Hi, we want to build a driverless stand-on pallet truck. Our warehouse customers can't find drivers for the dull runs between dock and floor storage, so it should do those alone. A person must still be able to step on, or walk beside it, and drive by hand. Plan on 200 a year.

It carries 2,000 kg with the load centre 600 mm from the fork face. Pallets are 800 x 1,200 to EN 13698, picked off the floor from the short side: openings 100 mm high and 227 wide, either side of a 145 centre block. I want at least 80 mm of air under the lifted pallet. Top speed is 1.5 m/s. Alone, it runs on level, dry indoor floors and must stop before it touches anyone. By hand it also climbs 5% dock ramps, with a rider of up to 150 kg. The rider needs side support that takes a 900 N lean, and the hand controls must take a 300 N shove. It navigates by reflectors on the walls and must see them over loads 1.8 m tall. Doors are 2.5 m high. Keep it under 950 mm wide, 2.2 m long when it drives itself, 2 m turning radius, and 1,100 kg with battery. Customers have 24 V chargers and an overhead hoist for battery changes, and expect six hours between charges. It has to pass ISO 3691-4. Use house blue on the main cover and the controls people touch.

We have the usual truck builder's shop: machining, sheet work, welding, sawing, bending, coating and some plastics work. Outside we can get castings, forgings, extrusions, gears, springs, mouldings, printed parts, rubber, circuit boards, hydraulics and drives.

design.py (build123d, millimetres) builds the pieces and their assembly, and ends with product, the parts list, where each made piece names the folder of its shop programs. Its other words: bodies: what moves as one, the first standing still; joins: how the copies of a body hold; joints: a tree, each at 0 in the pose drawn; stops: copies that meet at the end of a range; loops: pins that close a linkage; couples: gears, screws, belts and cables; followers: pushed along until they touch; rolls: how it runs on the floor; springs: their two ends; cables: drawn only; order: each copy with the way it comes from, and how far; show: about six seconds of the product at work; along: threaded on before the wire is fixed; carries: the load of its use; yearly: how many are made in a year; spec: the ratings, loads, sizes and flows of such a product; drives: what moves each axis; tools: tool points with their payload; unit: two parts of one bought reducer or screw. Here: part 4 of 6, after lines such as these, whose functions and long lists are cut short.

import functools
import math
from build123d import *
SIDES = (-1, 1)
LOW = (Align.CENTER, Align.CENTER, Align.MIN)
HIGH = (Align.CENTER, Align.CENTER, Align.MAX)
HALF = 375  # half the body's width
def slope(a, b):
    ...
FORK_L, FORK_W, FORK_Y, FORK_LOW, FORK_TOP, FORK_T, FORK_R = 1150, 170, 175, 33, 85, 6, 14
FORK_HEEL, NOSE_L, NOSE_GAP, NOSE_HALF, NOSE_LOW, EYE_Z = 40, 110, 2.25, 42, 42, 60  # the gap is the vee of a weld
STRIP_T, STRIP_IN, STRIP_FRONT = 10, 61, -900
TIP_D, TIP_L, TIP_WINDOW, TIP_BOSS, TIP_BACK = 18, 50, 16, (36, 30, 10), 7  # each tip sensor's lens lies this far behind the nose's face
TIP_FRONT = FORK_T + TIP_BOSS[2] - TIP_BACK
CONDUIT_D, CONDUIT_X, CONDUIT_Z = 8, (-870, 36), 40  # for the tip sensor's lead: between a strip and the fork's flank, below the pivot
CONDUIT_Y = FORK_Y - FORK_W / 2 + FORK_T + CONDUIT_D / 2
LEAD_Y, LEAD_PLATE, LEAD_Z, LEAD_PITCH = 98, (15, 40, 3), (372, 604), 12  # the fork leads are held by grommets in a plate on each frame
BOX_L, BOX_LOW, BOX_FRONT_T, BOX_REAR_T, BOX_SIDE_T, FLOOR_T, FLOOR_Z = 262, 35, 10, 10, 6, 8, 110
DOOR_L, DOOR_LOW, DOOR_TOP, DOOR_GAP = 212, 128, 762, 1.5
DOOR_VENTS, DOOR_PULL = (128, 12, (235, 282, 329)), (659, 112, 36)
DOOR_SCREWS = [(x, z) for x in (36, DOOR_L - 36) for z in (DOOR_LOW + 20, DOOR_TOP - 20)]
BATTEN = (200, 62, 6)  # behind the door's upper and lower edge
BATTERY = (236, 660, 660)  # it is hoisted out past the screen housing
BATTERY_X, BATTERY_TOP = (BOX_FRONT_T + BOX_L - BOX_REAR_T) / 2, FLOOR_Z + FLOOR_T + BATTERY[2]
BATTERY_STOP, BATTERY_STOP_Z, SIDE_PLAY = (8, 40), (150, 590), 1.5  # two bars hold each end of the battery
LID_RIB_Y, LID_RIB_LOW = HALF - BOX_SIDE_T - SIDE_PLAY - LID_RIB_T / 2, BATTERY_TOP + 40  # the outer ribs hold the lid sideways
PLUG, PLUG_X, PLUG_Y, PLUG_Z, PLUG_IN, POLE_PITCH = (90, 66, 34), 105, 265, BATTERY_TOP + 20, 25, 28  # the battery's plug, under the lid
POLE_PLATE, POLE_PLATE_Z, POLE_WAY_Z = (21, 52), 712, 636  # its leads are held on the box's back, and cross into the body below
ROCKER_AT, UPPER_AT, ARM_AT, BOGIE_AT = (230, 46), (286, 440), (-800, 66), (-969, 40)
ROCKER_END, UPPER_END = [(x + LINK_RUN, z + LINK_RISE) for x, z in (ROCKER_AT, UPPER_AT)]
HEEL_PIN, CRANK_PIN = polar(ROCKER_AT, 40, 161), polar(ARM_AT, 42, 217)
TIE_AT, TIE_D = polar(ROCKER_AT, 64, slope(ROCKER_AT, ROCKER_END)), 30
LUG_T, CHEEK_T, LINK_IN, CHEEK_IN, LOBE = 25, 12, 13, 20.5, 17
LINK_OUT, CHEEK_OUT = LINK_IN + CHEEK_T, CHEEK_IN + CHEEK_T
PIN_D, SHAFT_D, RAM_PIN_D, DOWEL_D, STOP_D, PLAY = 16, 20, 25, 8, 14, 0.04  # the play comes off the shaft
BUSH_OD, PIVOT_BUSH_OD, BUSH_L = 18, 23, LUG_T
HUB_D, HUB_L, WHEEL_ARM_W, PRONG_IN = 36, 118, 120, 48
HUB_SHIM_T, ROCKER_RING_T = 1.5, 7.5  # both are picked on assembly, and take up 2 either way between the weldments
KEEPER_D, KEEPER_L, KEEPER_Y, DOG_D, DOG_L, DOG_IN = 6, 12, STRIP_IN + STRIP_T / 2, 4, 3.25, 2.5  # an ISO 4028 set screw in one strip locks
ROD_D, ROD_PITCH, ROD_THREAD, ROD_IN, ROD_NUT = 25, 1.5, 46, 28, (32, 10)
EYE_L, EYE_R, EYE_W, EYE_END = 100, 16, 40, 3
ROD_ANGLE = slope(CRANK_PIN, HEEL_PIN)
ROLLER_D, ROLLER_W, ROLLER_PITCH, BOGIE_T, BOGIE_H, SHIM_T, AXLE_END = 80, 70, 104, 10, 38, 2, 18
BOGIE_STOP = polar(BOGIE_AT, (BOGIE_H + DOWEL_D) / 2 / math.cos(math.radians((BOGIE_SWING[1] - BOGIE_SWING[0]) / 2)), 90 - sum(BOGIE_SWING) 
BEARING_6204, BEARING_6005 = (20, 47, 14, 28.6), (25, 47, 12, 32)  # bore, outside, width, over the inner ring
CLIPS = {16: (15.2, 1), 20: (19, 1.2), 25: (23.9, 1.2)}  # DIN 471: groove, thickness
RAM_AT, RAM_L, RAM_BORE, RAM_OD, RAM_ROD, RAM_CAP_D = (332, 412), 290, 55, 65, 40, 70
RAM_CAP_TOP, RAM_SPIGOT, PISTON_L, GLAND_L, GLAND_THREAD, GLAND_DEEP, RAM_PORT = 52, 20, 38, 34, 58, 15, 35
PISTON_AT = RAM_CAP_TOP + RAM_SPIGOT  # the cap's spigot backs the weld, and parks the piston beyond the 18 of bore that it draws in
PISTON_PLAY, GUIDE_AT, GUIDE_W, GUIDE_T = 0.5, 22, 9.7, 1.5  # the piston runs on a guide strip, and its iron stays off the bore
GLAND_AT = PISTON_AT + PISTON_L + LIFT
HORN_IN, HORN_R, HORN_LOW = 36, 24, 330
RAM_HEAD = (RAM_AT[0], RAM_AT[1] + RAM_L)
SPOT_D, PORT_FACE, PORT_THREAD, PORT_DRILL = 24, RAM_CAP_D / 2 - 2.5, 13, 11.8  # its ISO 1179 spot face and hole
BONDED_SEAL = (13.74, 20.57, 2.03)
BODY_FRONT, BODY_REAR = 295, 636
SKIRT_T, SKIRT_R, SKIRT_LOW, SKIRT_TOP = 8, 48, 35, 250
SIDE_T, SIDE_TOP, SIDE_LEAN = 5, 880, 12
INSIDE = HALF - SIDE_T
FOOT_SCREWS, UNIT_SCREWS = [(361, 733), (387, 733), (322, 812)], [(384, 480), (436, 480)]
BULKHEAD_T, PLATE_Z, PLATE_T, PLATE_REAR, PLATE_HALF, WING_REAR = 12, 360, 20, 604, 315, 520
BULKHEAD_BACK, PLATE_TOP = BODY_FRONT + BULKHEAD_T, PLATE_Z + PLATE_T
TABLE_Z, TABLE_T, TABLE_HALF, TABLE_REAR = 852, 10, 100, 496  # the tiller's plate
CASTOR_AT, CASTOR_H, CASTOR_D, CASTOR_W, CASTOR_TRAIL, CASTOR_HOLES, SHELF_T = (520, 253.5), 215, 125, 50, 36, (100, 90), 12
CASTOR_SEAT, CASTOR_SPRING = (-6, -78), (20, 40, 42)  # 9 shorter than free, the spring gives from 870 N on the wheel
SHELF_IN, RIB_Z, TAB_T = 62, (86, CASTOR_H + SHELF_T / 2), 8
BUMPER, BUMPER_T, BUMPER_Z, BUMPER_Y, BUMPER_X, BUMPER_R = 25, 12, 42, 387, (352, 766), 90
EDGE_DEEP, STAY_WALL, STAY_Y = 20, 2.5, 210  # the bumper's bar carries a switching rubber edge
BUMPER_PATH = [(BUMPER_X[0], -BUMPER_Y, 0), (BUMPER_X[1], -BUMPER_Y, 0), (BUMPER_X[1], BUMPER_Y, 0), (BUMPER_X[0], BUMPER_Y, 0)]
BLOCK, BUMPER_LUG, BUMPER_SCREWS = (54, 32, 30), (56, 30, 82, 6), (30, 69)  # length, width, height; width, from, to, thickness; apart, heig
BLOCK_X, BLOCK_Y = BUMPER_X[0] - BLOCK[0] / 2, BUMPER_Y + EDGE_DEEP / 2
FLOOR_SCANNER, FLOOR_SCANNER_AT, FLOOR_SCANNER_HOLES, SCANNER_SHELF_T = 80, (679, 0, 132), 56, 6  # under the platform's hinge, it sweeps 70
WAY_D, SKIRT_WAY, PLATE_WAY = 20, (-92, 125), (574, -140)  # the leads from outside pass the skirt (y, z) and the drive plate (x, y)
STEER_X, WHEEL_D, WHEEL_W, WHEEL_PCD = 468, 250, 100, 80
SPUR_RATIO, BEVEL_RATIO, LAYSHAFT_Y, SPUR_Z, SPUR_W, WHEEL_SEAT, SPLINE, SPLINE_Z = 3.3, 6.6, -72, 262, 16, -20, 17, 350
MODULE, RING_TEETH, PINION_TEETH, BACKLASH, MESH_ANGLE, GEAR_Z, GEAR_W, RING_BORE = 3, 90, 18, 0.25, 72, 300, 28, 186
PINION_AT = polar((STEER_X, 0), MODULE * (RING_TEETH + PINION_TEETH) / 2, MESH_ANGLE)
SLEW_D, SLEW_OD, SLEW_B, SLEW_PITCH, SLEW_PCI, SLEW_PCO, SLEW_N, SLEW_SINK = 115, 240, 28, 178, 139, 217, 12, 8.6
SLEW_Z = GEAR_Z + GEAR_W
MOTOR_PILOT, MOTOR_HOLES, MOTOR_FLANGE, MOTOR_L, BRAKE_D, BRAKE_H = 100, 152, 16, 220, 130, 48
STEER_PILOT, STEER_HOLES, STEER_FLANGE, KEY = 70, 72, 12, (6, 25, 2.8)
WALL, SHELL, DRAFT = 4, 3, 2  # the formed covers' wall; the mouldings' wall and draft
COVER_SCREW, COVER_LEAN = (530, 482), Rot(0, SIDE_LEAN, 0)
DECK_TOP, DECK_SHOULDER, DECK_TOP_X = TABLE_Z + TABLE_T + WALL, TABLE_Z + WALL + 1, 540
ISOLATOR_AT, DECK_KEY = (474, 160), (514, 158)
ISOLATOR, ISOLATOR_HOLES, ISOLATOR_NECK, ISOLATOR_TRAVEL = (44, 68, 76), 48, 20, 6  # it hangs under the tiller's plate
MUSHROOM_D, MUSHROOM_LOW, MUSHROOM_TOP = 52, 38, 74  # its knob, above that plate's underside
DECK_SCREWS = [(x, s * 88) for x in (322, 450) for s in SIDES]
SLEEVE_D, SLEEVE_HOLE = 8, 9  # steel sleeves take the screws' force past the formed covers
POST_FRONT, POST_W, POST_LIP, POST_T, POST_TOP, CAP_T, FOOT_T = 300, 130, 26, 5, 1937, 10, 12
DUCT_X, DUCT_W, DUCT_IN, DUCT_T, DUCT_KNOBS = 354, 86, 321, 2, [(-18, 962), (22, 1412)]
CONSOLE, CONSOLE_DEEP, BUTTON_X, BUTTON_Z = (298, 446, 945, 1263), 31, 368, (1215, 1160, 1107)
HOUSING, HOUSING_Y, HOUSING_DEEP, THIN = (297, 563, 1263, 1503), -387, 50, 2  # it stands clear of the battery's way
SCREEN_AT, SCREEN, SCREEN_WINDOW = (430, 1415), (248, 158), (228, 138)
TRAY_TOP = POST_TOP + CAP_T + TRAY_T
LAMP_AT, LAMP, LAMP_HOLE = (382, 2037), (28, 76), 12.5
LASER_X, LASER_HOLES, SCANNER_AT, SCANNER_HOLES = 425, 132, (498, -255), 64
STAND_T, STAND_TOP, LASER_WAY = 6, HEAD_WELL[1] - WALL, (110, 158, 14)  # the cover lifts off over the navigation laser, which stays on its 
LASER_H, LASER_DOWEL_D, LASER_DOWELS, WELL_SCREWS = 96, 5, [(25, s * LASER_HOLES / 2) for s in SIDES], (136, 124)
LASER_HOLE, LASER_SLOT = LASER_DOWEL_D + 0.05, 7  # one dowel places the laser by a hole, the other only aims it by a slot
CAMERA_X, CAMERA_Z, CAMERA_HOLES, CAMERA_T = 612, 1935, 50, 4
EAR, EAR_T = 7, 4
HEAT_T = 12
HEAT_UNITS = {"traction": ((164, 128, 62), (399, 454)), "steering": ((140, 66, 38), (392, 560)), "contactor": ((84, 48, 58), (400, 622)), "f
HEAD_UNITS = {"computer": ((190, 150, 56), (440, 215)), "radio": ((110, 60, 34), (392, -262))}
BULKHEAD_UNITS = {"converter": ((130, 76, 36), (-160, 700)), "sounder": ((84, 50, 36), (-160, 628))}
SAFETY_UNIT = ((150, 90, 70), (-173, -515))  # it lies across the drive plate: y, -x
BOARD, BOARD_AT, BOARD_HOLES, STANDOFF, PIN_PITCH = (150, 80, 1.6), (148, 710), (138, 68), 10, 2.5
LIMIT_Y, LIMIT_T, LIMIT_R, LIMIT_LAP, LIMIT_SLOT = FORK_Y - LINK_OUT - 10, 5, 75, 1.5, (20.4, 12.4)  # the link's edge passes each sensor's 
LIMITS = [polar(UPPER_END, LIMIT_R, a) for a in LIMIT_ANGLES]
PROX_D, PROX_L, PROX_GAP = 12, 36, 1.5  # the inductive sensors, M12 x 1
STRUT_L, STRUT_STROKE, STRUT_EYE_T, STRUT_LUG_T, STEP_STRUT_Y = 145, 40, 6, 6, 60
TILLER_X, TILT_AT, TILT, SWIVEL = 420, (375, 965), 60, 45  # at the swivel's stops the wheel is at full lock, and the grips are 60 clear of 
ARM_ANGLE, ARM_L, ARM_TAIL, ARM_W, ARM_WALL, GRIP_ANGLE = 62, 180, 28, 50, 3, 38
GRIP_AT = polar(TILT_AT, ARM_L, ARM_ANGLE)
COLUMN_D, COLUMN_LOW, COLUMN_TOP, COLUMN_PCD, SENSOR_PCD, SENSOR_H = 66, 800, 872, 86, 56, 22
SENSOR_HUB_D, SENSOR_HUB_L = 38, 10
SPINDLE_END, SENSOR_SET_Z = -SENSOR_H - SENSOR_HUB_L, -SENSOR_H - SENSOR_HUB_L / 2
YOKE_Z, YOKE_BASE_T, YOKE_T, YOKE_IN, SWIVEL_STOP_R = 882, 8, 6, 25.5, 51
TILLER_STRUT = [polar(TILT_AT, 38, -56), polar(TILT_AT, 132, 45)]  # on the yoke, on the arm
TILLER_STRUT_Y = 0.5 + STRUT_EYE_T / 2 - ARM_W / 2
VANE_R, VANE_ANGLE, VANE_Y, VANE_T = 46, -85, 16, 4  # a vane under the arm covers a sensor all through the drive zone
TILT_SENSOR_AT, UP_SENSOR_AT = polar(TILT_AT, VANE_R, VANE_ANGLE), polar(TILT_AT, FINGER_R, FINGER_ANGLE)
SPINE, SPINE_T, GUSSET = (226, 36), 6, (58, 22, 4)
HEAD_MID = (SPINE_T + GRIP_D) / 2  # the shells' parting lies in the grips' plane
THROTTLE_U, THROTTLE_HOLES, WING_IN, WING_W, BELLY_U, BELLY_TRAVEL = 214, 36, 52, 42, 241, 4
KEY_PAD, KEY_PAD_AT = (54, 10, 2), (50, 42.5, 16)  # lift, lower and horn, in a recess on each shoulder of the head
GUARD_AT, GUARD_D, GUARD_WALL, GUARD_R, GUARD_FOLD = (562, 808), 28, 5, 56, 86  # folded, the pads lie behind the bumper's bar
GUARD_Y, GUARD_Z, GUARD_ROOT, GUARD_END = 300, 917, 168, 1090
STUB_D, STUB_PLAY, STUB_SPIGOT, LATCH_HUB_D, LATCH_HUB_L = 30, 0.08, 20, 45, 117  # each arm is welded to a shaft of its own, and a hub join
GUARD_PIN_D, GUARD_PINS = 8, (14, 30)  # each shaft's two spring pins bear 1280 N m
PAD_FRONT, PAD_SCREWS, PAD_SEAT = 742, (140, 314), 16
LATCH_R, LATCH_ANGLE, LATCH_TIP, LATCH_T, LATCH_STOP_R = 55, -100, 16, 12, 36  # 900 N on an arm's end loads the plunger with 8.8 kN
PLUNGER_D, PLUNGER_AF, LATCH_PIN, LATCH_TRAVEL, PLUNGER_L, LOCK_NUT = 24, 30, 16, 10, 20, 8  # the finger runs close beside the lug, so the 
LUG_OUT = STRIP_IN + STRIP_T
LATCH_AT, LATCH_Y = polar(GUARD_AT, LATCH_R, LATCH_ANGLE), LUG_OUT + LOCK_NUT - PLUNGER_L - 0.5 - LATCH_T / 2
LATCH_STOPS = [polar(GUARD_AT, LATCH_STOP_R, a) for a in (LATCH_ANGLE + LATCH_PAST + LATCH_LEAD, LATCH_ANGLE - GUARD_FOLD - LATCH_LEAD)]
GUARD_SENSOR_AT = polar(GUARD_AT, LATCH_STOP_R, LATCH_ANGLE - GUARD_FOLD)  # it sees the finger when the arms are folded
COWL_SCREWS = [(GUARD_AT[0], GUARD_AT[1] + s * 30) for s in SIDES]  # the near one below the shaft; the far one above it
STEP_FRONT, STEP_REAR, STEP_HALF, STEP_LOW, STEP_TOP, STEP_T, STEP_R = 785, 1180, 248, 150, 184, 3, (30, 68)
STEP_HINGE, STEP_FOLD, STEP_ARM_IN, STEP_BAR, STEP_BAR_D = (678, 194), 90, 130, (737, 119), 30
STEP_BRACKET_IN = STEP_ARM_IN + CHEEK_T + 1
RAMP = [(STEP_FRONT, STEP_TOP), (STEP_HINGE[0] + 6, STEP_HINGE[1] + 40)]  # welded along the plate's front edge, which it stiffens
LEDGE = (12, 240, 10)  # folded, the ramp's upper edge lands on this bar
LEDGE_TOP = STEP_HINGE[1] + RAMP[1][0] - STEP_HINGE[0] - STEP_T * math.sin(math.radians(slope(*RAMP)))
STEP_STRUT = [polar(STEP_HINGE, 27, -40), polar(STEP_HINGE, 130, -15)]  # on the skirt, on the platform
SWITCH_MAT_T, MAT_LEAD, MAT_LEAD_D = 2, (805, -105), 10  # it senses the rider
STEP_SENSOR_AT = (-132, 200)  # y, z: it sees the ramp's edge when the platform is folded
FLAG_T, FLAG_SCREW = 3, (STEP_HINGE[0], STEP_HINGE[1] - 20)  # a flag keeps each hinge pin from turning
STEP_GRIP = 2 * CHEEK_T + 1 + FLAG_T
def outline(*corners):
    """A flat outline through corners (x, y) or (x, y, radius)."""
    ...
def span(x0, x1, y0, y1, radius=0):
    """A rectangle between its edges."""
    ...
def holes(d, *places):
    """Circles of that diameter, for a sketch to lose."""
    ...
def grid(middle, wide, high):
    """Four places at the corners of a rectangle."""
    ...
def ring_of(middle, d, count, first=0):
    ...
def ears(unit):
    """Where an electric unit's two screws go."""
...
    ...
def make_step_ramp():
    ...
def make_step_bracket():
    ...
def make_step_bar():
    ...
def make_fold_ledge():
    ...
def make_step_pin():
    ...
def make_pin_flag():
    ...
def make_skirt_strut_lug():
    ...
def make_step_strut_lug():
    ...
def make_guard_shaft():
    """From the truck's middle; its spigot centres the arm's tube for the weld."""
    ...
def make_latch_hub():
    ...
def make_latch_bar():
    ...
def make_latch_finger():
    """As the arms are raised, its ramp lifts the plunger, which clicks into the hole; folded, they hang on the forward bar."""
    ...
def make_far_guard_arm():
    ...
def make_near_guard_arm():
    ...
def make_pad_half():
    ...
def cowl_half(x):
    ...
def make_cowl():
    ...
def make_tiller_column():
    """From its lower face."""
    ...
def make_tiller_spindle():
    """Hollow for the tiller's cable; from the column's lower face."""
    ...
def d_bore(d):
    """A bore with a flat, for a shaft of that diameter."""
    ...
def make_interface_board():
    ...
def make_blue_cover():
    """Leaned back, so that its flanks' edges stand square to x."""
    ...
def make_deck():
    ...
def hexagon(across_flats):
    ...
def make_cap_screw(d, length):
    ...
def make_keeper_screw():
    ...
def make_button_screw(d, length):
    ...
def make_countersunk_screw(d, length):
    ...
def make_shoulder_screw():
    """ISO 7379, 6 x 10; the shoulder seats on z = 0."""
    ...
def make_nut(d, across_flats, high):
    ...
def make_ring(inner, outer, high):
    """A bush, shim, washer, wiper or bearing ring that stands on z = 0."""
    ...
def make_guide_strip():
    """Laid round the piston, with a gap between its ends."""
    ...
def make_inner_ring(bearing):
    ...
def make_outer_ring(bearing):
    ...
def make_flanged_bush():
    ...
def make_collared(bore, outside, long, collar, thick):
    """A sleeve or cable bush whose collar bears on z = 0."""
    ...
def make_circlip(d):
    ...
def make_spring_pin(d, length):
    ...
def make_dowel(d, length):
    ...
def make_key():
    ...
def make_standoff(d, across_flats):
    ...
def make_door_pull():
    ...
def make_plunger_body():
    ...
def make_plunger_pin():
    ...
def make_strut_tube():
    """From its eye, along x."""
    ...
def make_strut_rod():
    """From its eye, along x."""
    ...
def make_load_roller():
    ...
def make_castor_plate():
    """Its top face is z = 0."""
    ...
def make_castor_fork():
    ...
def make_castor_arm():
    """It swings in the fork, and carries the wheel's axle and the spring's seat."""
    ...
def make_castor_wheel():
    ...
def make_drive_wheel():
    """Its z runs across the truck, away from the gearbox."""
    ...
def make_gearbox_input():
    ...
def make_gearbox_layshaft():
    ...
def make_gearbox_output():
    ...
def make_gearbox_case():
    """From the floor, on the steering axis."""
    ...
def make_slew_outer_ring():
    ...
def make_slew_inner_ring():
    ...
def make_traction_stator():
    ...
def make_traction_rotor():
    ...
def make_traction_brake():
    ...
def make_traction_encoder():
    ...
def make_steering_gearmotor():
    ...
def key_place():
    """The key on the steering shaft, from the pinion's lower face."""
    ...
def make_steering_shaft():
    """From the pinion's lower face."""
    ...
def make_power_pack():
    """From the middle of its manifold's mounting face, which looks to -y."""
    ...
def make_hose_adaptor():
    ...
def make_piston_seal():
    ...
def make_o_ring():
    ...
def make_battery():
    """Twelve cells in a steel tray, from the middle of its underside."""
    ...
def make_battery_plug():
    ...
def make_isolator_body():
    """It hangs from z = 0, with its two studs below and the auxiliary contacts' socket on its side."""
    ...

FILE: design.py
def make_isolator_stem():
    low = ISOLATOR_TRAVEL - MUSHROOM_LOW
    with BuildPart() as stem:
        revolve(turned((0, low), (6, low), (6, MUSHROOM_LOW), (4, MUSHROOM_LOW), (4, MUSHROOM_LOW + 12), (0, MUSHROOM_LOW + 12)), Axis.Z)
    return stem.part


def make_isolator_knob():
    r, low, top = MUSHROOM_D / 2, MUSHROOM_LOW, MUSHROOM_TOP
    with BuildPart() as knob:
        revolve(turned((4, low), (11, low), (13, low + 12), (r, low + 16, 2), (r, top - 3, 10), (0, top), (0, low + 14), (4, low + 14)), Axis.Z)
    return knob.part


def make_safety_edge():
    """A hollow rubber strip; two conductors inside it meet when it is pressed."""
    back, half = BUMPER_T / 2, BUMPER / 2
    with BuildSketch() as section:
        add(outline((-half, back), (half, back), (half, back + EDGE_DEEP, 9), (-half, back + EDGE_DEEP, 9)))
        add(span(3 - half, half - 3, back + 4, back + EDGE_DEEP - 3, 6), mode=Mode.SUBTRACT)
    return bent_tube(BUMPER_PATH, BUMPER_R, section.sketch)


def make_floor_scanner():
    """It hangs from z = 0, with its window below."""
    half = FLOOR_SCANNER / 2
    with BuildPart() as scanner:
        extrude(span(-half, half, -half, half, 10), amount=-46)
        revolve(turned((0, -46), (30, -46), (36, -78), (38, -78), (38, -86, 3), (0, -86)), Axis.Z)
        extrude(holes(5, *ring_of((0, 0), FLOOR_SCANNER_HOLES, 2, 90)), amount=-10, mode=Mode.SUBTRACT)
    return scanner.part

def make_switch_mat():
    with BuildPart() as mat:
        extrude(outline(*mat_edge()), amount=SWITCH_MAT_T)
        extrude(holes(MAT_LEAD_D - 0.6, MAT_LEAD), amount=-2 * STEP_T)  # the lead's moulded sleeve
    return mat.part


def make_key_pad():
    long, wide, thick = KEY_PAD
    with BuildPart() as pad:
        with BuildSketch():
            RectangleRounded(long, wide, 3.5)
        extrude(amount=thick)
        with BuildSketch(Plane.XY.offset(thick)):
            with GridLocations(long / 3, 0, 3, 1):
                SlotOverall(long / 3 - 3, wide - 2)
        extrude(amount=3, taper=10)
    return pad.part


def stud_at(unit, k, count):
    """One of the terminals on an electric unit, from the middle of its base; over six, they stand in two rows."""
    (long, wide, high), _ = unit
    in_row = count if count <= 6 else math.ceil(count / 2)
    row, k = divmod(k, in_row)
    return (k - (in_row - 1) / 2) * (long - 4 * EAR) / in_row, wide / 2 - 12 - 26 * row, high


def socket_at(unit):
    (_, wide, high), _ = unit
    return 0, 14 - wide / 2, high


def make_electric_unit(unit, studs, socket=0):
    """A case with two ears, a row of terminals and a keyed socket of that length."""
    (long, wide, high), _ = unit
    with BuildPart() as case:
        with BuildSketch():
            RectangleRounded(long, wide, 4)
            add(holes(5.5, *ears((unit[0], (0, 0)))), mode=Mode.SUBTRACT)
        extrude(amount=EAR_T)
        with BuildSketch():
            RectangleRounded(long - 4 * EAR, wide, 3)
        extrude(amount=high - 10)
        for k in range(studs):
            with Locations(stud_at(unit, k, studs)):
                Cylinder(6, 10, align=HIGH)
        if socket:
            with Locations(socket_at(unit)):
                Box(socket, 16, 10, align=HIGH)
    return case.part


def make_barrel_sensor(d, length, front):
    """It looks along -z; its collar bears on z = 0."""
    with BuildPart() as sensor:
        revolve(turned((0, -front), (d / 2, -front), (d / 2, length - front - 10), (4, length - front - 10), (4, length - front), (0, length - front)), Axis.Z)
        extrude(hexagon(d + 5), amount=4)
    return sensor.part


def make_proximity_sensor(to_target):
    """Its collar is set this far from what it senses."""
    return make_barrel_sensor(PROX_D, PROX_L, to_target - PROX_GAP)


def make_button_body():
    """A 22 mm operator's collar and barrel; the panel's front is z = 0."""
    with BuildPart() as body:
        revolve(turned((0, -14), (11, -14), (11, 0), (14.75, 0), (14.75, 11, 1.5), (9.15, 11), (9.15, -1), (0, -1)), Axis.Z)
    return body.part


def make_stop_head():
    with BuildPart() as head:
        revolve(turned((0, 5), (9, 5), (9, 20), (20, 20, 1.5), (20, 39, 9.5), (0, 39)), Axis.Z)
    return head.part


def make_reset_head():
    with BuildPart() as head:
        revolve(turned((0, 4), (9, 4), (9, 12, 1), (0, 12)), Axis.Z)
    return head.part


def make_key_head():
    with BuildPart() as head:
        Cylinder(9, 11, align=LOW)
        extrude(Plane.XZ * outline((-4, 11), (4, 11), (5, 17), (11, 21, 3), (10, 38, 7), (-10, 38, 7), (-11, 21, 3), (-5, 17)), amount=1.5, both=True)
    return head.part


def make_button_nut():
    with BuildPart() as nut:
        with BuildSketch():
            add(round_section(29, 3.5))
            add(holes(2.8, *ring_of((0, 0), 29, 12)), mode=Mode.SUBTRACT)
        extrude(amount=-6)
    return nut.part


def make_button_contacts():
    with BuildPart() as contacts:
        extrude(Plane.XY.offset(-14) * span(-14.75, 14.75, -14.75, 14.75, 2), amount=-6)
        with Locations(*[(s * 5, 0, -20) for s in SIDES]):
            Box(9.7, 38, 27, align=HIGH)
    return contacts.part


def make_screen_frame():
    """The cover glass's rim is bonded to the housing at z = 0."""
    with BuildPart() as frame:
        with BuildSketch():
            RectangleRounded(*SCREEN, 3)
        extrude(amount=2)
        with BuildSketch():
            RectangleRounded(*SCREEN_WINDOW, 3)
        extrude(amount=-9)
        with BuildSketch(Plane.XY.offset(2)):
            Rectangle(*SCREEN_WINDOW)
        extrude(amount=-1, mode=Mode.SUBTRACT)
    return frame.part


def make_screen_glass():
    with BuildPart() as glass:
        Box(SCREEN_WINDOW[0] - 2.4, SCREEN_WINDOW[1] - 2.4, 1, align=LOW)
    return glass.part


def make_navigation_laser():
    with BuildPart() as laser:
        with BuildSketch():
            RectangleRounded(80, LASER_HOLES + 20, 8)
            add(holes(6.6, *ring_of((0, 0), LASER_HOLES, 2, 90)), mode=Mode.SUBTRACT)
            add(holes(LASER_HOLE, LASER_DOWELS[0]), mode=Mode.SUBTRACT)
            with Locations(LASER_DOWELS[1]):
                SlotOverall(LASER_SLOT, LASER_HOLE, rotation=90, mode=Mode.SUBTRACT)
        extrude(amount=5)
        extrude(span(-52, 52, -52, 52, 14), amount=LASER_H)
    return laser.part


def make_laser_window():
    with BuildPart() as window:
        revolve(turned((0, 0), (38, 0), (46, 50), (48, 50), (48, 62, 5), (0, 62)), Axis.Z)
    return window.part


def make_scanner():
    """It hangs from z = 0."""
    with BuildPart() as scanner:
        revolve(turned((0, 0), (40, 0), (40, -44), (35, -46), (43, -82), (45, -82), (45, -94, 5), (0, -94)), Axis.Z)
        extrude(holes(5, *ring_of((0, 0), SCANNER_HOLES, 2, 90)), amount=-10, mode=Mode.SUBTRACT)
    return scanner.part


def make_camera():
    """It looks along z."""
    with BuildPart() as camera:
        extrude(span(-16, 16, -44, 44, 8), amount=34)
        with Locations(*[(x, y, 34) for x, y in ring_of((0, 0), CAMERA_HOLES, 2, 90)]):
            CounterBoreHole(2.25, 4, 8)
        extrude(Plane.XY.offset(34) * holes(11, (0, -36), (0, -10), (0, 10), (0, 36)), amount=-1.5, mode=Mode.SUBTRACT)
    return camera.part


def make_signal_lamp():
    with BuildPart() as lamp:
        with BuildSketch():
            RectangleRounded(*LAMP, 4)
        extrude(amount=3)
        Cylinder(6, 16, align=HIGH)
    return lamp.part


def make_angle_sensor():
    """It hangs from z = 0."""
    with BuildPart() as sensor:
        revolve(turned((19, 0), (COLUMN_D / 2, 0), (COLUMN_D / 2, -SENSOR_H), (16.05, -SENSOR_H), (16.05, -3), (19, -3)), Axis.Z)
        extrude(holes(4.5, *ring_of((0, 0), SENSOR_PCD, 2, 90)), amount=-SENSOR_H, mode=Mode.SUBTRACT)
    return sensor.part


def make_angle_sensor_rotor():
    """It slides on the spindle, and a set screw locks its hub at the tiller's zero."""
    bore, hub = BEARING_6005[0] / 2 + 0.02, SENSOR_HUB_D / 2
    with BuildPart() as rotor:
        revolve(turned((bore, -3), (16, -3), (16, -SENSOR_H - 1), (hub, -SENSOR_H - 1), (hub, SPINDLE_END), (bore, SPINDLE_END)), Axis.Z)
        extrude(Plane.YZ * holes(4, (0, SENSOR_SET_Z)), amount=hub, mode=Mode.SUBTRACT)
    return rotor.part


def make_throttle_switch():
    """From its shaft; it stands on the spine."""
    low = SPINE_T / 2 - HEAD_MID
    with BuildPart() as switch:
        extrude(Plane.XY.offset(low) * span(-10, 18, -26, 26, 2), amount=12 - low)
        Cylinder(4.03, 60, rotation=(90, 0, 0), mode=Mode.SUBTRACT)
        extrude(Plane.YZ.offset(5) * d_bore(10.1), amount=20, mode=Mode.SUBTRACT)
        extrude(Plane.XY.offset(low) * holes(4, *[(-2, s * THROTTLE_HOLES / 2) for s in SIDES]), amount=7.5, mode=Mode.SUBTRACT)
    return switch.part


def make_throttle_shaft():
    with BuildPart() as shaft:
        extrude(Plane.XZ * d_bore(8), amount=WING_IN + WING_W, both=True)
    return shaft.part


def make_belly_plunger():
    with BuildPart() as plunger:
        extrude(Plane.YZ.offset(10) * d_bore(10), amount=BELLY_U - THROTTLE_U - 10)
    return plunger.part


# ---------------------------------------------------------------- Places; where there are two, the screen's side comes first

FORKS = [s * FORK_Y for s in SIDES]
UPRIGHT, OVER, ABOUT = Location(), Rot(180, 0, 0), Rot(0, 0, 180)
ROD_EYES = [leaning(pin, y, ROD_ANGLE + turn) for y in FORKS for pin, turn in ((CRANK_PIN, 0), (HEEL_PIN, 180))]
ROD_NUTS = [eye * Pos(EYE_L, 0, 0) * Rot(0, 90, 0) * Rot(0, 0, 30) for eye in ROD_EYES]
ROLLERS = [((BOGIE_AT[0] + k * ROLLER_PITCH / 2, BOGIE_AT[1]), y) for y in FORKS for k in SIDES]
ROLLER_BEARINGS = [sideways(axle, y + s * ROLLER_W / 2, -s) for axle, y in ROLLERS for s in SIDES]
LINK_PINS = [sideways(pin, s * (FORK_Y + LINK_OUT), s) for pin in (UPPER_AT, UPPER_END) for s in SIDES]
ROD_PINS = [(pin, y) for pin in (HEEL_PIN, ROCKER_END, CRANK_PIN) for y in FORKS]
KEEPERS = [Pos(x, y - KEEPER_Y, z - SHAFT_D / 2 + DOG_IN - KEEPER_L) * OVER for x, z in (ROCKER_AT, ARM_AT) for y in FORKS]
BOGIE_PINS = [sideways(BOGIE_AT, s * (FORK_Y + WHEEL_ARM_W / 2), s) for s in SIDES]
RAM_PINS = [sideways(pin, -HORN_IN - CHEEK_T, -1) for pin in (RAM_AT, RAM_HEAD)]
STEP_PINS = [sideways(STEP_HINGE, s * (STEP_ARM_IN + STEP_GRIP), s) for s in SIDES]
TILT_PIN = sideways(TILT_AT, -YOKE_IN - YOKE_T, -1)
DOORS = [Pos(DOOR_L / 2, -HALF, 0), Pos(DOOR_L / 2, HALF, 0) * ABOUT]
RAM = Pos(RAM_AT[0], 0, RAM_AT[1])
OIL_PORT = RAM * aim((0, -PORT_FACE, RAM_PORT), (0, -1, 0))
CASTORS = [Pos(CASTOR_AT[0], s * CASTOR_AT[1], CASTOR_H) for s in SIDES]
AXLE = sideways((STEER_X, WHEEL_D / 2), 0, 1)
MOTOR = Pos(STEER_X, 0, PLATE_TOP)
PINION = Pos(*PINION_AT, GEAR_Z - 1) * Rot(0, 0, MESH_ANGLE + 180 + 180 / PINION_TEETH)
PACK = Pos((UNIT_SCREWS[0][0] + UNIT_SCREWS[1][0]) / 2, -INSIDE, UNIT_SCREWS[0][1])
COLUMN = Pos(TILLER_X, 0, COLUMN_LOW)
COLUMN_BEARINGS = [COLUMN, Pos(TILLER_X, 0, COLUMN_TOP - BEARING_6005[2])]
HEAD = leaning(GRIP_AT, 0, GRIP_ANGLE)
PARTING = HEAD * Pos(0, 0, HEAD_MID)
THROTTLE = PARTING * Pos(THROTTLE_U, 0, 0)
STRUTS = [*[(STEP_STRUT, s * STEP_STRUT_Y) for s in SIDES], (TILLER_STRUT, TILLER_STRUT_Y)]
STRUT_SEATS = [y - (STRUT_EYE_T + 1) / 2 for _, y in STRUTS[:2]]
KEY_PADS = [PARTING * Pos(KEY_PAD_AT[0], s * KEY_PAD_AT[1], KEY_PAD_AT[2]) for s in SIDES]
# Each sensor's collar, and how far off its target lies
PROXIMITY = {**{name: (sideways(place, YOKE_IN + YOKE_T, 1), YOKE_IN + YOKE_T - VANE_Y - VANE_T / 2) for name, place in (("tilt", TILT_SENSOR_AT), ("upright", UP_SENSOR_AT))},
             "guard": (sideways(GUARD_SENSOR_AT, LUG_OUT, 1), LUG_OUT - LATCH_Y - LATCH_T / 2),
             "step": (aim((BODY_REAR - SKIRT_T, *STEP_SENSOR_AT), (-1, 0, 0)), SKIRT_T + 2),
             **{end: (sideways(place, LIMIT_Y - LIMIT_T / 2, -1), FORK_Y - LINK_OUT - LIMIT_Y + LIMIT_T / 2) for end, place in zip(("low", "high"), LIMITS)}}
PLUNGER = sideways(LATCH_AT, LUG_OUT + LOCK_NUT, 1)
COWL_SEATS = [sideways(place, s * cowl_half(place[0] - 5), s) for s, place in zip(SIDES, COWL_SCREWS)]
PADS = [Location(Plane((PAD_FRONT, s * GUARD_Y, GUARD_Z), x_dir=(1, 0, 0), z_dir=(0, k, 0))) for s in SIDES for k in SIDES]
PAD_SEATS = [pad * Pos(u, 0, PAD_SEAT) for pad in PADS for u in PAD_SCREWS]
COVER_SLEEVES = [sideways(COVER_SCREW, s * (INSIDE + WALL + 0.6), s) for s in SIDES]
POST_X = POST_FRONT + POST_W / 2
KNOBS = [(s, (DUCT_X + s * u, z)) for s in SIDES for u, z in DUCT_KNOBS]
SCREEN_FACE = Location(across(HOUSING_Y)) * Pos(*SCREEN_AT)
BUTTONS = [*[Location(across(HOUSING_Y)) * Pos(BUTTON_X, z) for z in BUTTON_Z], Pos(*DECK_KEY, DECK_TOP)]  # stop, reset, mode key; power key
ISOLATOR_TOP = Pos(*ISOLATOR_AT, TABLE_Z)
FOOT_SEATS = [sideways(p, s * HALF, s) for s in SIDES for p in FOOT_SCREWS]
LASER = Pos(LASER_X, 0, STAND_TOP)
WELL_SEATS = [LASER * Pos(*p, WALL) for p in grid((0, 0), *WELL_SCREWS)]
CAMERA = Location(Plane((CAMERA_X, 0, CAMERA_Z), x_dir=(0, 0, -1), z_dir=(1, 0, 0)))
BULKHEAD_FACE = Location(Plane.YZ.offset(BULKHEAD_BACK))
BOARD_POSTS = [BULKHEAD_FACE * Pos(*p) for p in grid(BOARD_AT, *BOARD_HOLES)]
UNITS = {**{name: (unit, Location(across(INSIDE - HEAT_T)) * Pos(*unit[1])) for name, unit in HEAT_UNITS.items()},
         **{name: (unit, Pos(*unit[1], TRAY_TOP)) for name, unit in HEAD_UNITS.items()},
         **{name: (unit, BULKHEAD_FACE * Pos(*unit[1])) for name, unit in BULKHEAD_UNITS.items()},
         "safety": (SAFETY_UNIT, Rot(0, 0, 90) * Pos(*SAFETY_UNIT[1], PLATE_TOP))}
TERMINALS = {"traction": (6, 60), "steering": (4, 40), "contactor": (2, 16), "fuse": (5, 0), "computer": (0, 140), "safety": (9, 70), "radio": (0, 40), "converter": (4, 0), "sounder": (0, 16)}


def placed(piece, *places):
    return [place * piece for place in places]


def clip_on(pin, d, grip):
    return pin * Pos(0, 0, -grip - 0.35 - CLIPS[d][1])


def unit_screws(*names):
    return [UNITS[name][1] * Pos(*ear, EAR_T) for name in names for ear in ears((UNITS[name][0][0], (0, 0)))]


def electric(name):
    unit, place = UNITS[name]
    return place * make_electric_unit(unit, *TERMINALS[name])


def proximity(name):
    place, to_target = PROXIMITY[name]
    return place * make_proximity_sensor(to_target)


def on_circle(place, d, count, z, first=0):
    return [place * Pos(x, y, z) for x, y in ring_of((0, 0), d, count, first)]


if __name__ == "__main__":
    assembly = Compound(children=[
        # Drive frame
        Pos(BODY_FRONT, 0, 0) * make_bulkhead(),  # Bulkhead-1
        UPRIGHT * make_skirt(),  # Skirt-1
        Pos(0, 0, PLATE_Z) * make_drive_plate(),  # Drive plate-1
        *placed(make_plate_wing(), *[Pos(0, 0, PLATE_Z + PLATE_T / 2) * turn for turn in (OVER, UPRIGHT)]),  # Plate wing
        *placed(make_side_plate(), *[Pos(0, s * (HALF - SIDE_T / 2), 0) for s in SIDES]),  # Side plate
        *placed(make_cover_tab(), *[leaning(COVER_SCREW, s * (INSIDE - TAB_T / 2), 0) for s in SIDES]),  # Cover tab
        *placed(make_castor_shelf(), *[place * Pos(0, 0, SHELF_T / 2) * turn for place, turn in zip(CASTORS, (OVER, UPRIGHT))]),  # Castor shelf
        *placed(make_castor_post(), *CASTORS),  # Castor post
        *placed(make_skirt_rib(), *[Pos(0, 0, z) for z in RIB_Z]),  # Skirt rib
        *placed(make_rocker_lug(), *[Pos(0, y, 0) for y in FORKS]),  # Rocker lug
        *placed(make_link_lug(), *[Pos(0, y, 0) for y in FORKS]),  # Link lug
        *placed(make_ram_lug(), *[Pos(0, s * (HORN_IN + CHEEK_T / 2), 0) for s in SIDES]),  # Ram lug
        Pos(0, LIMIT_Y, 0) * make_limit_bracket(),  # Limit bracket-1
        Pos(0, 0, TABLE_Z) * make_tiller_table(),  # Tiller table-1
        *placed(make_guard_lug(), *[Pos(0, s * (STRIP_IN + STRIP_T / 2), 0) for s in SIDES]),  # Guard lug
        *placed(make_step_bracket(), *[Pos(0, s * (STEP_BRACKET_IN + CHEEK_T / 2), 0) for s in SIDES]),  # Step bracket
        lying(STEP_BAR, 0) * make_step_bar(),  # Step bar-1
        Pos(BODY_REAR + LEDGE[0] / 2, 0, LEDGE_TOP - LEDGE[2] / 2) * make_fold_ledge(),  # Fold ledge-1
        *placed(make_skirt_strut_lug(), *[Pos(0, y - STRUT_LUG_T / 2, 0) for y in STRUT_SEATS]),  # Skirt strut lug
        Pos(FLOOR_SCANNER_AT) * make_scanner_shelf(),  # Scanner shelf-1
        Pos(FLOOR_SCANNER_AT) * make_floor_scanner(),  # Floor scanner-1
        *placed(make_cap_screw(5, 14), *on_circle(Pos(FLOOR_SCANNER_AT), FLOOR_SCANNER_HOLES, 2, SCANNER_SHELF_T, 90)),  # Floor scanner screw
        *placed(make_collared(16, WAY_D + 0.6, PLATE_T + 2, 25, 2), aim((BODY_REAR, *SKIRT_WAY), (1, 0, 0)), Pos(*PLATE_WAY, PLATE_TOP)),  # Way bush
        Pos(0, 0, BUMPER_Z) * make_bumper(),  # Bumper-1
        Pos(0, 0, BUMPER_Z) * make_safety_edge(),  # Safety edge-1
        *placed(make_bumper_stay(), *[Pos(BODY_REAR + BUMPER_LUG[3], s * STAY_Y, BUMPER_Z) for s in SIDES]),  # Bumper stay
        *placed(make_bumper_block(), *[Pos(BLOCK_X, s * BLOCK_Y, BUMPER_Z) for s in SIDES]),  # Bumper block
        *placed(make_bumper_lug(), Pos(BLOCK_X, -HALF, 0), Pos(BLOCK_X, HALF, 0) * ABOUT, *[Pos(BODY_REAR, s * STAY_Y, 0) * Rot(0, 0, 90) for s in SIDES]),  # Bumper lug
        *placed(make_cap_screw(8, 14), *bumper_screws()),  # Bumper screw
        # Fork frame and battery box
        *placed(make_fork(), *[Pos(0, y, 0) for y in FORKS]),  # Fork
        *placed(make_fork_nose(), *[Pos(0, y, 0) for y in FORKS]),  # Fork nose
        *placed(make_tip_boss(), *[Pos(FORK_T - FORK_L, y, EYE_Z) for y in FORKS]),  # Tip boss
        *placed(make_fork_strip(), *[Pos(0, y + s * (STRIP_IN + STRIP_T / 2), 0) for y in FORKS for s in SIDES]),  # Fork strip
        *placed(make_conduit(), *[Pos(0, s * CONDUIT_Y, CONDUIT_Z) for s in SIDES]),  # Conduit
        *placed(make_lead_plate(), *[Pos(x, LEAD_Y, z) for x, z in zip((BOX_L, BULKHEAD_BACK), LEAD_Z)]),  # Lead plate
        *placed(make_collared(5.4, 8.4, LEAD_PLATE[2] + 2, 11, 1.5),
                *[Pos(x + LEAD_PLATE[0] / 2, LEAD_Y + k * LEAD_PITCH, z + LEAD_PLATE[2] / 2) for x, z in zip((BOX_L, BULKHEAD_BACK), LEAD_Z) for k in (-1, 0, 1)]),  # Lead grommet
        Pos(BOX_L, PLUG_Y, POLE_PLATE_Z) * make_pole_plate(),  # Pole plate-1
        *placed(make_collared(9.4, 13.4, LEAD_PLATE[2] + 2, 17, 1.5), *[Pos(BOX_L + POLE_PLATE[0] / 2, PLUG_Y + s * POLE_PITCH / 2, POLE_PLATE_Z + LEAD_PLATE[2] / 2) for s in SIDES]),  # Pole grommet
        UPRIGHT * make_box_front(),  # Box front-1
        Pos(BOX_L - BOX_REAR_T, 0, 0) * make_box_rear(),  # Box rear-1
        Pos(0, 0, FLOOR_Z) * make_box_floor(),  # Box floor-1
        *placed(make_battery_stop(), *[Pos(BATTERY_X, s * (BATTERY[1] / 2 + SIDE_PLAY + BATTERY_STOP[0] / 2), z) for s in SIDES for z in BATTERY_STOP_Z]),  # Battery stop
        *placed(make_box_side(), *[Pos(0, s * (HALF - BOX_SIDE_T / 2), 0) for s in SIDES]),  # Box side
        *placed(make_door_batten(), *[Pos(0, s * (HALF - BOX_SIDE_T - BATTEN[2] / 2), z) for s in SIDES for _, z in DOOR_SCREWS[:2]]),  # Door batten
        *placed(make_lift_horn(), *[Pos(0, s * (HORN_IN + CHEEK_T / 2), 0) for s in SIDES]),  # Lift horn
        *placed(make_box_lug(), *[Pos(0, y, 0) for y in FORKS]),  # Box lug
        *placed(make_box_door(), *DOORS),  # Box door
        *placed(make_door_pull(), *[door * Location(Plane.XZ) * Pos(0, DOOR_PULL[0]) for door in DOORS]),  # Door pull
        *placed(make_countersunk_screw(6, 12), *[sideways(p, s * HALF, s) for s in SIDES for p in DOOR_SCREWS]),  # Door screw
        UPRIGHT * make_box_lid(),  # Box lid-1
        *placed(make_lid_rib(), *[Pos(0, k * LID_RIB_Y, 0) for k in (-1, 0, 1)]),  # Lid rib
        Pos(BATTERY_X, 0, FLOOR_Z + FLOOR_T) * make_battery(),  # Battery-1
        Pos(PLUG_X, PLUG_Y, PLUG_Z) * make_battery_plug(),  # Battery plug-1
        *placed(make_barrel_sensor(TIP_D, TIP_L, TIP_FRONT), *[aim((TIP_BACK + TIP_FRONT - FORK_L, y, EYE_Z), (1, 0, 0)) for y in FORKS]),  # Tip sensor
        aim((BOX_FRONT_T, 0, EYE_Z + 10), (1, 0, 0)) * make_barrel_sensor(18, 56, BOX_FRONT_T),  # Pallet sensor-1
        # Lift linkage
        *placed(make_hub(), *[lying(ROCKER_AT, y) for y in FORKS]),  # Hub
        *placed(make_rocker_cheek(), *[Pos(0, y + s * (CHEEK_IN + CHEEK_T / 2), 0) for y in FORKS for s in SIDES]),  # Rocker cheek
        lying(TIE_AT, 0) * make_rocker_tie(),  # Rocker tie-1
        *placed(make_link_plate(), *[leaning(UPPER_AT, y + s * (LINK_IN + CHEEK_T / 2), slope(UPPER_AT, UPPER_END)) for y in FORKS for s in SIDES]),  # Link plate
        *placed(make_wheel_arm(), *[leaning(ARM_AT, y, 0) for y in FORKS]),  # Wheel arm
        *placed(make_pivot_shaft(), *[lying(p, y) for p in (ROCKER_AT, ARM_AT) for y in FORKS]),  # Pivot shaft
        *placed(make_keeper_screw(), *KEEPERS),  # Keeper screw
        *placed(make_ring(SHAFT_D, PIVOT_BUSH_OD, BUSH_L), *[sideways(p, y + s * long / 2, -s) for p, long in ((ROCKER_AT, HUB_L), (ARM_AT, WHEEL_ARM_W)) for y in FORKS for s in SIDES],
                *[sideways(ROCKER_END, y - BUSH_L / 2, 1) for y in FORKS]),  # Pivot bush
        *placed(make_ring(SHAFT_D + 0.1, 28, HUB_SHIM_T), *[sideways(ROCKER_AT, y + s * HUB_L / 2, s) for y in FORKS for s in SIDES]),  # Hub shim
        *placed(make_ring(SHAFT_D + 0.1, 28, ROCKER_RING_T), *[sideways(ROCKER_END, y + s * LUG_T / 2, s) for y in FORKS for s in SIDES]),  # Rocker ring
        *placed(make_ring(PIN_D, BUSH_OD, BUSH_L), *[sideways(p, y - BUSH_L / 2, 1) for p in (UPPER_END, UPPER_AT) for y in FORKS]),  # Lug bush
        *placed(make_pull_rod(), *[eye * Pos(EYE_L - ROD_IN, 0, 0) for eye in ROD_EYES[::2]]),  # Pull rod
        *placed(make_rod_eye(), *ROD_EYES[::2]),  # Rod eye
        *placed(make_heel_eye(), *ROD_EYES[1::2]),  # Heel eye
        *placed(make_ring(SHAFT_D, PIVOT_BUSH_OD, EYE_W / 2), *[eye * sideways((0, 0), 0, s) for eye in ROD_EYES for s in SIDES]),  # Eye bush
        *placed(make_nut(ROD_D, *ROD_NUT), *ROD_NUTS[::2]),  # Rod nut
        *placed(make_nut(ROD_D, *ROD_NUT), *ROD_NUTS[1::2]),  # Heel nut
        *placed(make_rod_pin(), *[lying(*pin) for pin in ROD_PINS]),  # Rod pin
        *placed(make_circlip(SHAFT_D), *[clip_on(sideways(*pin, -s), SHAFT_D, CHEEK_OUT) for pin in ROD_PINS for s in SIDES]),  # Rod clip
        *placed(make_link_pin(), *LINK_PINS),  # Link pin
        *placed(make_circlip(PIN_D), *[clip_on(pin, PIN_D, 2 * LINK_OUT) for pin in LINK_PINS]),  # Link clip
        *placed(make_bogie_pin(), *BOGIE_PINS),  # Bogie pin
        *placed(make_circlip(SHAFT_D), *[clip_on(pin, SHAFT_D, WHEEL_ARM_W) for pin in BOGIE_PINS]),  # Bogie clip
        *placed(make_dowel(DOWEL_D, 20), *[sideways(BOGIE_STOP, y + s * WHEEL_ARM_W / 2, -s) for y in FORKS for s in SIDES]),  # Bogie stop
        *placed(make_bogie_plate(), *[leaning(BOGIE_AT, y + s * (ROLLER_W / 2 + SHIM_T + BOGIE_T / 2), 0) for y in FORKS for s in SIDES]),  # Bogie plate

        *placed(make_ring(SHAFT_D, PIVOT_BUSH_OD, BOGIE_T), *[sideways(BOGIE_AT, y + s * (ROLLER_W / 2 + SHIM_T), s) for y in FORKS for s in SIDES]),  # Bogie bush
        *placed(make_roller_axle(), *[lying(*roller) for roller in ROLLERS]),  # Roller axle
        *placed(make_load_roller(), *[lying(*roller) for roller in ROLLERS]),  # Load roller
        *placed(make_inner_ring(BEARING_6204), *ROLLER_BEARINGS),  # Roller inner ring
        *placed(make_outer_ring(BEARING_6204), *ROLLER_BEARINGS),  # Roller outer ring
        *placed(make_ring(SHAFT_D + 0.1, 28, SHIM_T), *[place * Pos(0, 0, -SHIM_T) for place in ROLLER_BEARINGS]),  # Roller shim
        # Hydraulics
        RAM * make_ram_cap(),  # Ram cap-1
        RAM * make_ram_barrel(),  # Ram barrel-1
        RAM * make_ram_rod(),  # Ram rod-1
        RAM * Pos(0, 0, PISTON_AT) * make_ram_piston(),  # Ram piston-1
        RAM * Pos(0, 0, PISTON_AT + 16) * OVER * make_piston_seal(),  # Piston seal-1
        RAM * Pos(0, 0, PISTON_AT + GUIDE_AT) * make_guide_strip(),  # Guide strip-1
        RAM * Pos(0, 0, GLAND_AT) * make_ram_gland(),  # Ram gland-1
        RAM * Pos(0, 0, GLAND_AT + 5.65) * make_o_ring(),  # Gland O-ring-1
        RAM * Pos(0, 0, GLAND_AT + GLAND_L + 1) * make_ring(RAM_ROD - 0.9, 48, 4),  # Rod wiper-1
        OIL_PORT * make_ring(*BONDED_SEAL),  # Port seal-1
        OIL_PORT * Pos(0, 0, BONDED_SEAL[2]) * make_hose_adaptor(),  # Hose adaptor-1
        *placed(make_ram_pin(), *RAM_PINS),  # Ram pin
        *placed(make_circlip(RAM_PIN_D), *[clip_on(pin, RAM_PIN_D, 2 * (HORN_IN + CHEEK_T)) for pin in RAM_PINS]),  # Ram clip
        PACK * make_power_pack(),  # Power pack-1
        *placed(make_button_screw(8, 16), *[sideways(p, -HALF, -1) for p in UNIT_SCREWS]),  # Pack screw
        *placed(make_proximity_sensor(PROXIMITY["low"][1]), PROXIMITY["low"][0], PROXIMITY["high"][0]),  # Limit sensor
        *placed(make_nut(PROX_D, 17, 4), *[sideways(p, LIMIT_Y + LIMIT_T / 2, 1) for p in LIMITS]),  # Limit nut
        # Traction and steering
        Pos(STEER_X, 0, 0) * make_gearbox_case(),  # Gearbox case-1
        Pos(STEER_X, 0, 0) * make_gearbox_input(),  # Gearbox input-1
        Pos(STEER_X, LAYSHAFT_Y, 0) * Rot(0, 0, 90) * make_gearbox_layshaft(),  # Gearbox layshaft-1
        AXLE * make_gearbox_output(),  # Gearbox output-1
        AXLE * make_drive_wheel(),  # Drive wheel-1
        *placed(make_cap_screw(12, 35), *on_circle(AXLE, WHEEL_PCD, 5, WHEEL_SEAT + 14)),  # Wheel screw
        Pos(STEER_X, 0, GEAR_Z) * make_ring_gear(),  # Ring gear-1
        Pos(STEER_X, 0, SLEW_Z) * make_slew_outer_ring(),  # Slew outer ring-1
        Pos(STEER_X, 0, SLEW_Z) * make_slew_inner_ring(),  # Slew inner ring-1
        Pos(STEER_X, 0, SLEW_Z + SLEW_B) * make_ring_spacer(),  # Ring spacer-1
        *placed(make_cap_screw(8, 60), *on_circle(Pos(STEER_X, 0, SLEW_Z), SLEW_PCO, SLEW_N, SLEW_B - SLEW_SINK)),  # Gear screw
        *placed(make_countersunk_screw(8, 45), *on_circle(MOTOR, SLEW_PCI, SLEW_N, 0)),  # Slew screw
        MOTOR * make_traction_stator(),  # Traction stator-1
        MOTOR * make_traction_rotor(),  # Traction rotor-1
        MOTOR * Pos(0, 0, MOTOR_FLANGE + MOTOR_L) * make_traction_brake(),  # Traction brake-1
        MOTOR * Pos(0, 0, MOTOR_FLANGE + MOTOR_L + BRAKE_H) * make_traction_encoder(),  # Traction encoder-1
        *placed(make_cap_screw(10, 35), *[MOTOR * Pos(x, y, MOTOR_FLANGE) for x, y in grid((0, 0), MOTOR_HOLES, MOTOR_HOLES)]),  # Motor screw
        Pos(*PINION_AT, PLATE_TOP) * make_steering_gearmotor(),  # Steering gearmotor-1
        PINION * make_steering_shaft(),  # Steering shaft-1
        PINION * key_place() * make_key(),  # Pinion key-1
        PINION * make_pinion(),  # Pinion-1
        PINION * OVER * make_ring(6.4, 30, 1.5),  # Pinion washer-1
        PINION * OVER * Pos(0, 0, 1.5) * make_cap_screw(6, 16),  # Pinion screw-1
        *placed(make_cap_screw(6, 30), *[Pos(x, y, PLATE_TOP + STEER_FLANGE) for x, y in grid(PINION_AT, STEER_HOLES, STEER_HOLES)]),  # Gearmotor screw
        *placed(make_castor_plate(), *CASTORS),  # Castor plate
        *placed(make_castor_fork(), *CASTORS),  # Castor fork
        *placed(make_castor_arm(), *CASTORS),  # Castor arm
        *placed(make_ring(*CASTOR_SPRING), *[place * leaning(CASTOR_SEAT, 0, 0) for place in CASTORS]),  # Castor spring
        *placed(make_castor_wheel(), *[lying((CASTOR_AT[0] - CASTOR_TRAIL, CASTOR_D / 2), s * CASTOR_AT[1]) for s in SIDES]),  # Castor wheel
        *placed(make_cap_screw(10, 20), *[place * Pos(x, y, -8) * OVER for place in CASTORS for x, y in grid((0, 0), *CASTOR_HOLES)]),  # Castor screw
        # Electrics in the body
        Pos(0, INSIDE, 0) * make_heat_plate(),  # Heat plate-1
        *placed(make_button_screw(8, 16), *[sideways(p, HALF, 1) for p in UNIT_SCREWS]),  # Heat plate screw
        electric("traction"),  # Traction controller-1
        electric("steering"),  # Steering controller-1
        electric("contactor"),  # Contactor-1
        electric("fuse"),  # Fuse block-1
        electric("converter"),  # Converter-1
        electric("sounder"),  # Sounder-1
        electric("safety"),  # Safety controller-1
        *placed(make_cap_screw(5, 12), *unit_screws(*HEAT_UNITS, *BULKHEAD_UNITS, "safety")),  # Unit screw
        ISOLATOR_TOP * make_isolator_body(),  # Isolator body-1
        ISOLATOR_TOP * make_isolator_stem(),  # Isolator stem-1
        ISOLATOR_TOP * make_isolator_knob(),  # Isolator knob-1
        *placed(make_countersunk_screw(5, 20), *on_circle(ISOLATOR_TOP, ISOLATOR_HOLES, 2, TABLE_T, 90)),  # Isolator screw
        *placed(make_standoff(4, 7), *BOARD_POSTS),  # Standoff
        BULKHEAD_FACE * Pos(*BOARD_AT, STANDOFF) * make_interface_board(),  # Interface board-1
        *placed(make_cap_screw(4, 6), *[post * Pos(0, 0, STANDOFF + BOARD[2]) for post in BOARD_POSTS]),  # Board screw
        # Covers
        COVER_LEAN.inverse() * make_blue_cover(),  # Blue cover-1
        *placed(make_collared(6.4, SLEEVE_D, WALL + 0.6, 16, 1), *COVER_SLEEVES),  # Cover sleeve
        *placed(make_button_screw(6, 12), *[place * Pos(0, 0, 1) for place in COVER_SLEEVES]),  # Cover screw
        UPRIGHT * make_deck(),  # Deck-1
        *placed(make_collared(6.4, SLEEVE_D, WALL, 16, 1), *[Pos(*p, DECK_TOP) for p in DECK_SCREWS]),  # Deck sleeve
        *placed(make_button_screw(6, 12), *[Pos(*p, DECK_TOP + 1) for p in DECK_SCREWS]),  # Deck screw
        UPRIGHT * make_cowl(),  # Cowl-1
        *placed(make_standoff(5, 8), *[sideways(place, s * LUG_OUT, s) for s, place in zip(SIDES, COWL_SCREWS)]),  # Cowl pillar
        *placed(make_ring(5.3, 10, 1), *COWL_SEATS),  # Cowl washer
        *placed(make_button_screw(5, 10), *[seat * Pos(0, 0, 1) for seat in COWL_SEATS]),  # Cowl screw
        # Platform
        Pos(0, 0, STEP_TOP - STEP_T) * make_step_plate(),  # Step plate-1
        Pos(0, 0, STEP_LOW) * make_step_rim(),  # Step rim-1
        Pos(0, 0, STEP_TOP) * make_switch_mat(),  # Switch mat-1
        Pos(0, 0, STEP_TOP + SWITCH_MAT_T) * make_step_mat(),  # Step mat-1
        *placed(make_step_arm(), *[Pos(0, s * (STEP_ARM_IN + CHEEK_T / 2), 0) for s in SIDES]),  # Step arm
        leaning(RAMP[1], 0, slope(RAMP[1], RAMP[0])) * make_step_ramp(),  # Step ramp-1
        *placed(make_step_strut_lug(), *[Pos(0, y - STRUT_LUG_T / 2, 0) for y in STRUT_SEATS]),  # Step strut lug
        proximity("step"),  # Step sensor-1
        *placed(make_step_pin(), *STEP_PINS),  # Step pin
        *placed(make_pin_flag(), *[Pos(0, s * (STEP_ARM_IN + STEP_GRIP - FLAG_T / 2), 0) for s in SIDES]),  # Pin flag
        *placed(make_button_screw(5, 10), *[sideways(FLAG_SCREW, s * (STEP_ARM_IN + STEP_GRIP), s) for s in SIDES]),  # Flag screw
        *placed(make_circlip(PIN_D), *[clip_on(pin, PIN_D, STEP_GRIP) for pin in STEP_PINS]),  # Step clip
        *placed(make_strut_tube(), *[leaning(b, y, slope(b, a)) for (a, b), y in STRUTS]),  # Strut tube
        *placed(make_strut_rod(), *[leaning(a, y, slope(a, b)) for (a, b), y in STRUTS]),  # Strut rod
        *placed(make_shoulder_screw(), *[sideways(p, y, 1) for y in STRUT_SEATS for p in STEP_STRUT], sideways(TILLER_STRUT[0], -YOKE_IN, 1), sideways(TILLER_STRUT[1], -ARM_W / 2, 1)),  # Strut screw
        # Guard arms
        *placed(make_flanged_bush(), *[sideways(GUARD_AT, s * STRIP_IN, -s) for s in SIDES]),  # Guard bush
        *placed(make_guard_shaft(), *[sideways(GUARD_AT, 0, s) for s in SIDES]),  # Guard shaft
        lying(GUARD_AT, LATCH_Y) * Rot(0, 0, LATCH_ANGLE) * make_latch_finger(),  # Latch finger-1
        proximity("guard"),  # Guard sensor-1
        sideways(GUARD_AT, 0, 1) * make_latch_hub(),  # Latch hub-1
        *placed(make_latch_bar(), *[lying(p, 0) for p in LATCH_STOPS]),  # Latch bar
        PLUNGER * Pos(0, 0, -LOCK_NUT) * make_nut(PLUNGER_D, PLUNGER_AF, LOCK_NUT),  # Plunger nut-1
        PLUNGER * make_plunger_body(),  # Plunger body-1
        PLUNGER * make_plunger_pin(),  # Plunger pin-1
        leaning(GUARD_AT, 0, 0) * make_near_guard_arm(),  # Near guard arm-1
        leaning(GUARD_AT, 0, 0) * make_far_guard_arm(),  # Far guard arm-1
        *placed(make_spring_pin(GUARD_PIN_D, LATCH_HUB_D), *[leaning(GUARD_AT, s * y, 90) for s in SIDES for y in GUARD_PINS]),  # Guard pin
        *placed(make_pad_half(), *PADS),  # Pad half
        *placed(make_collared(5.3, 7, PAD_SEAT - GUARD_D / 2, 12, 1), *PAD_SEATS),  # Pad sleeve
        *placed(make_button_screw(5, 10), *[seat * Pos(0, 0, 1) for seat in PAD_SEATS]),  # Pad screw
        # Tiller
        COLUMN * make_tiller_column(),  # Tiller column-1
        *placed(make_countersunk_screw(6, 20), *on_circle(Pos(TILLER_X, 0, TABLE_Z), COLUMN_PCD, 4, TABLE_T)),  # Column screw
        *placed(make_inner_ring(BEARING_6005), *COLUMN_BEARINGS),  # Column inner ring
        *placed(make_outer_ring(BEARING_6005), *COLUMN_BEARINGS),  # Column outer ring
        COLUMN * make_tiller_spindle(),  # Tiller spindle-1
        COLUMN * Pos(0, 0, -CLIPS[25][1]) * make_circlip(25),  # Spindle clip-1
        COLUMN * make_angle_sensor(),  # Angle sensor-1
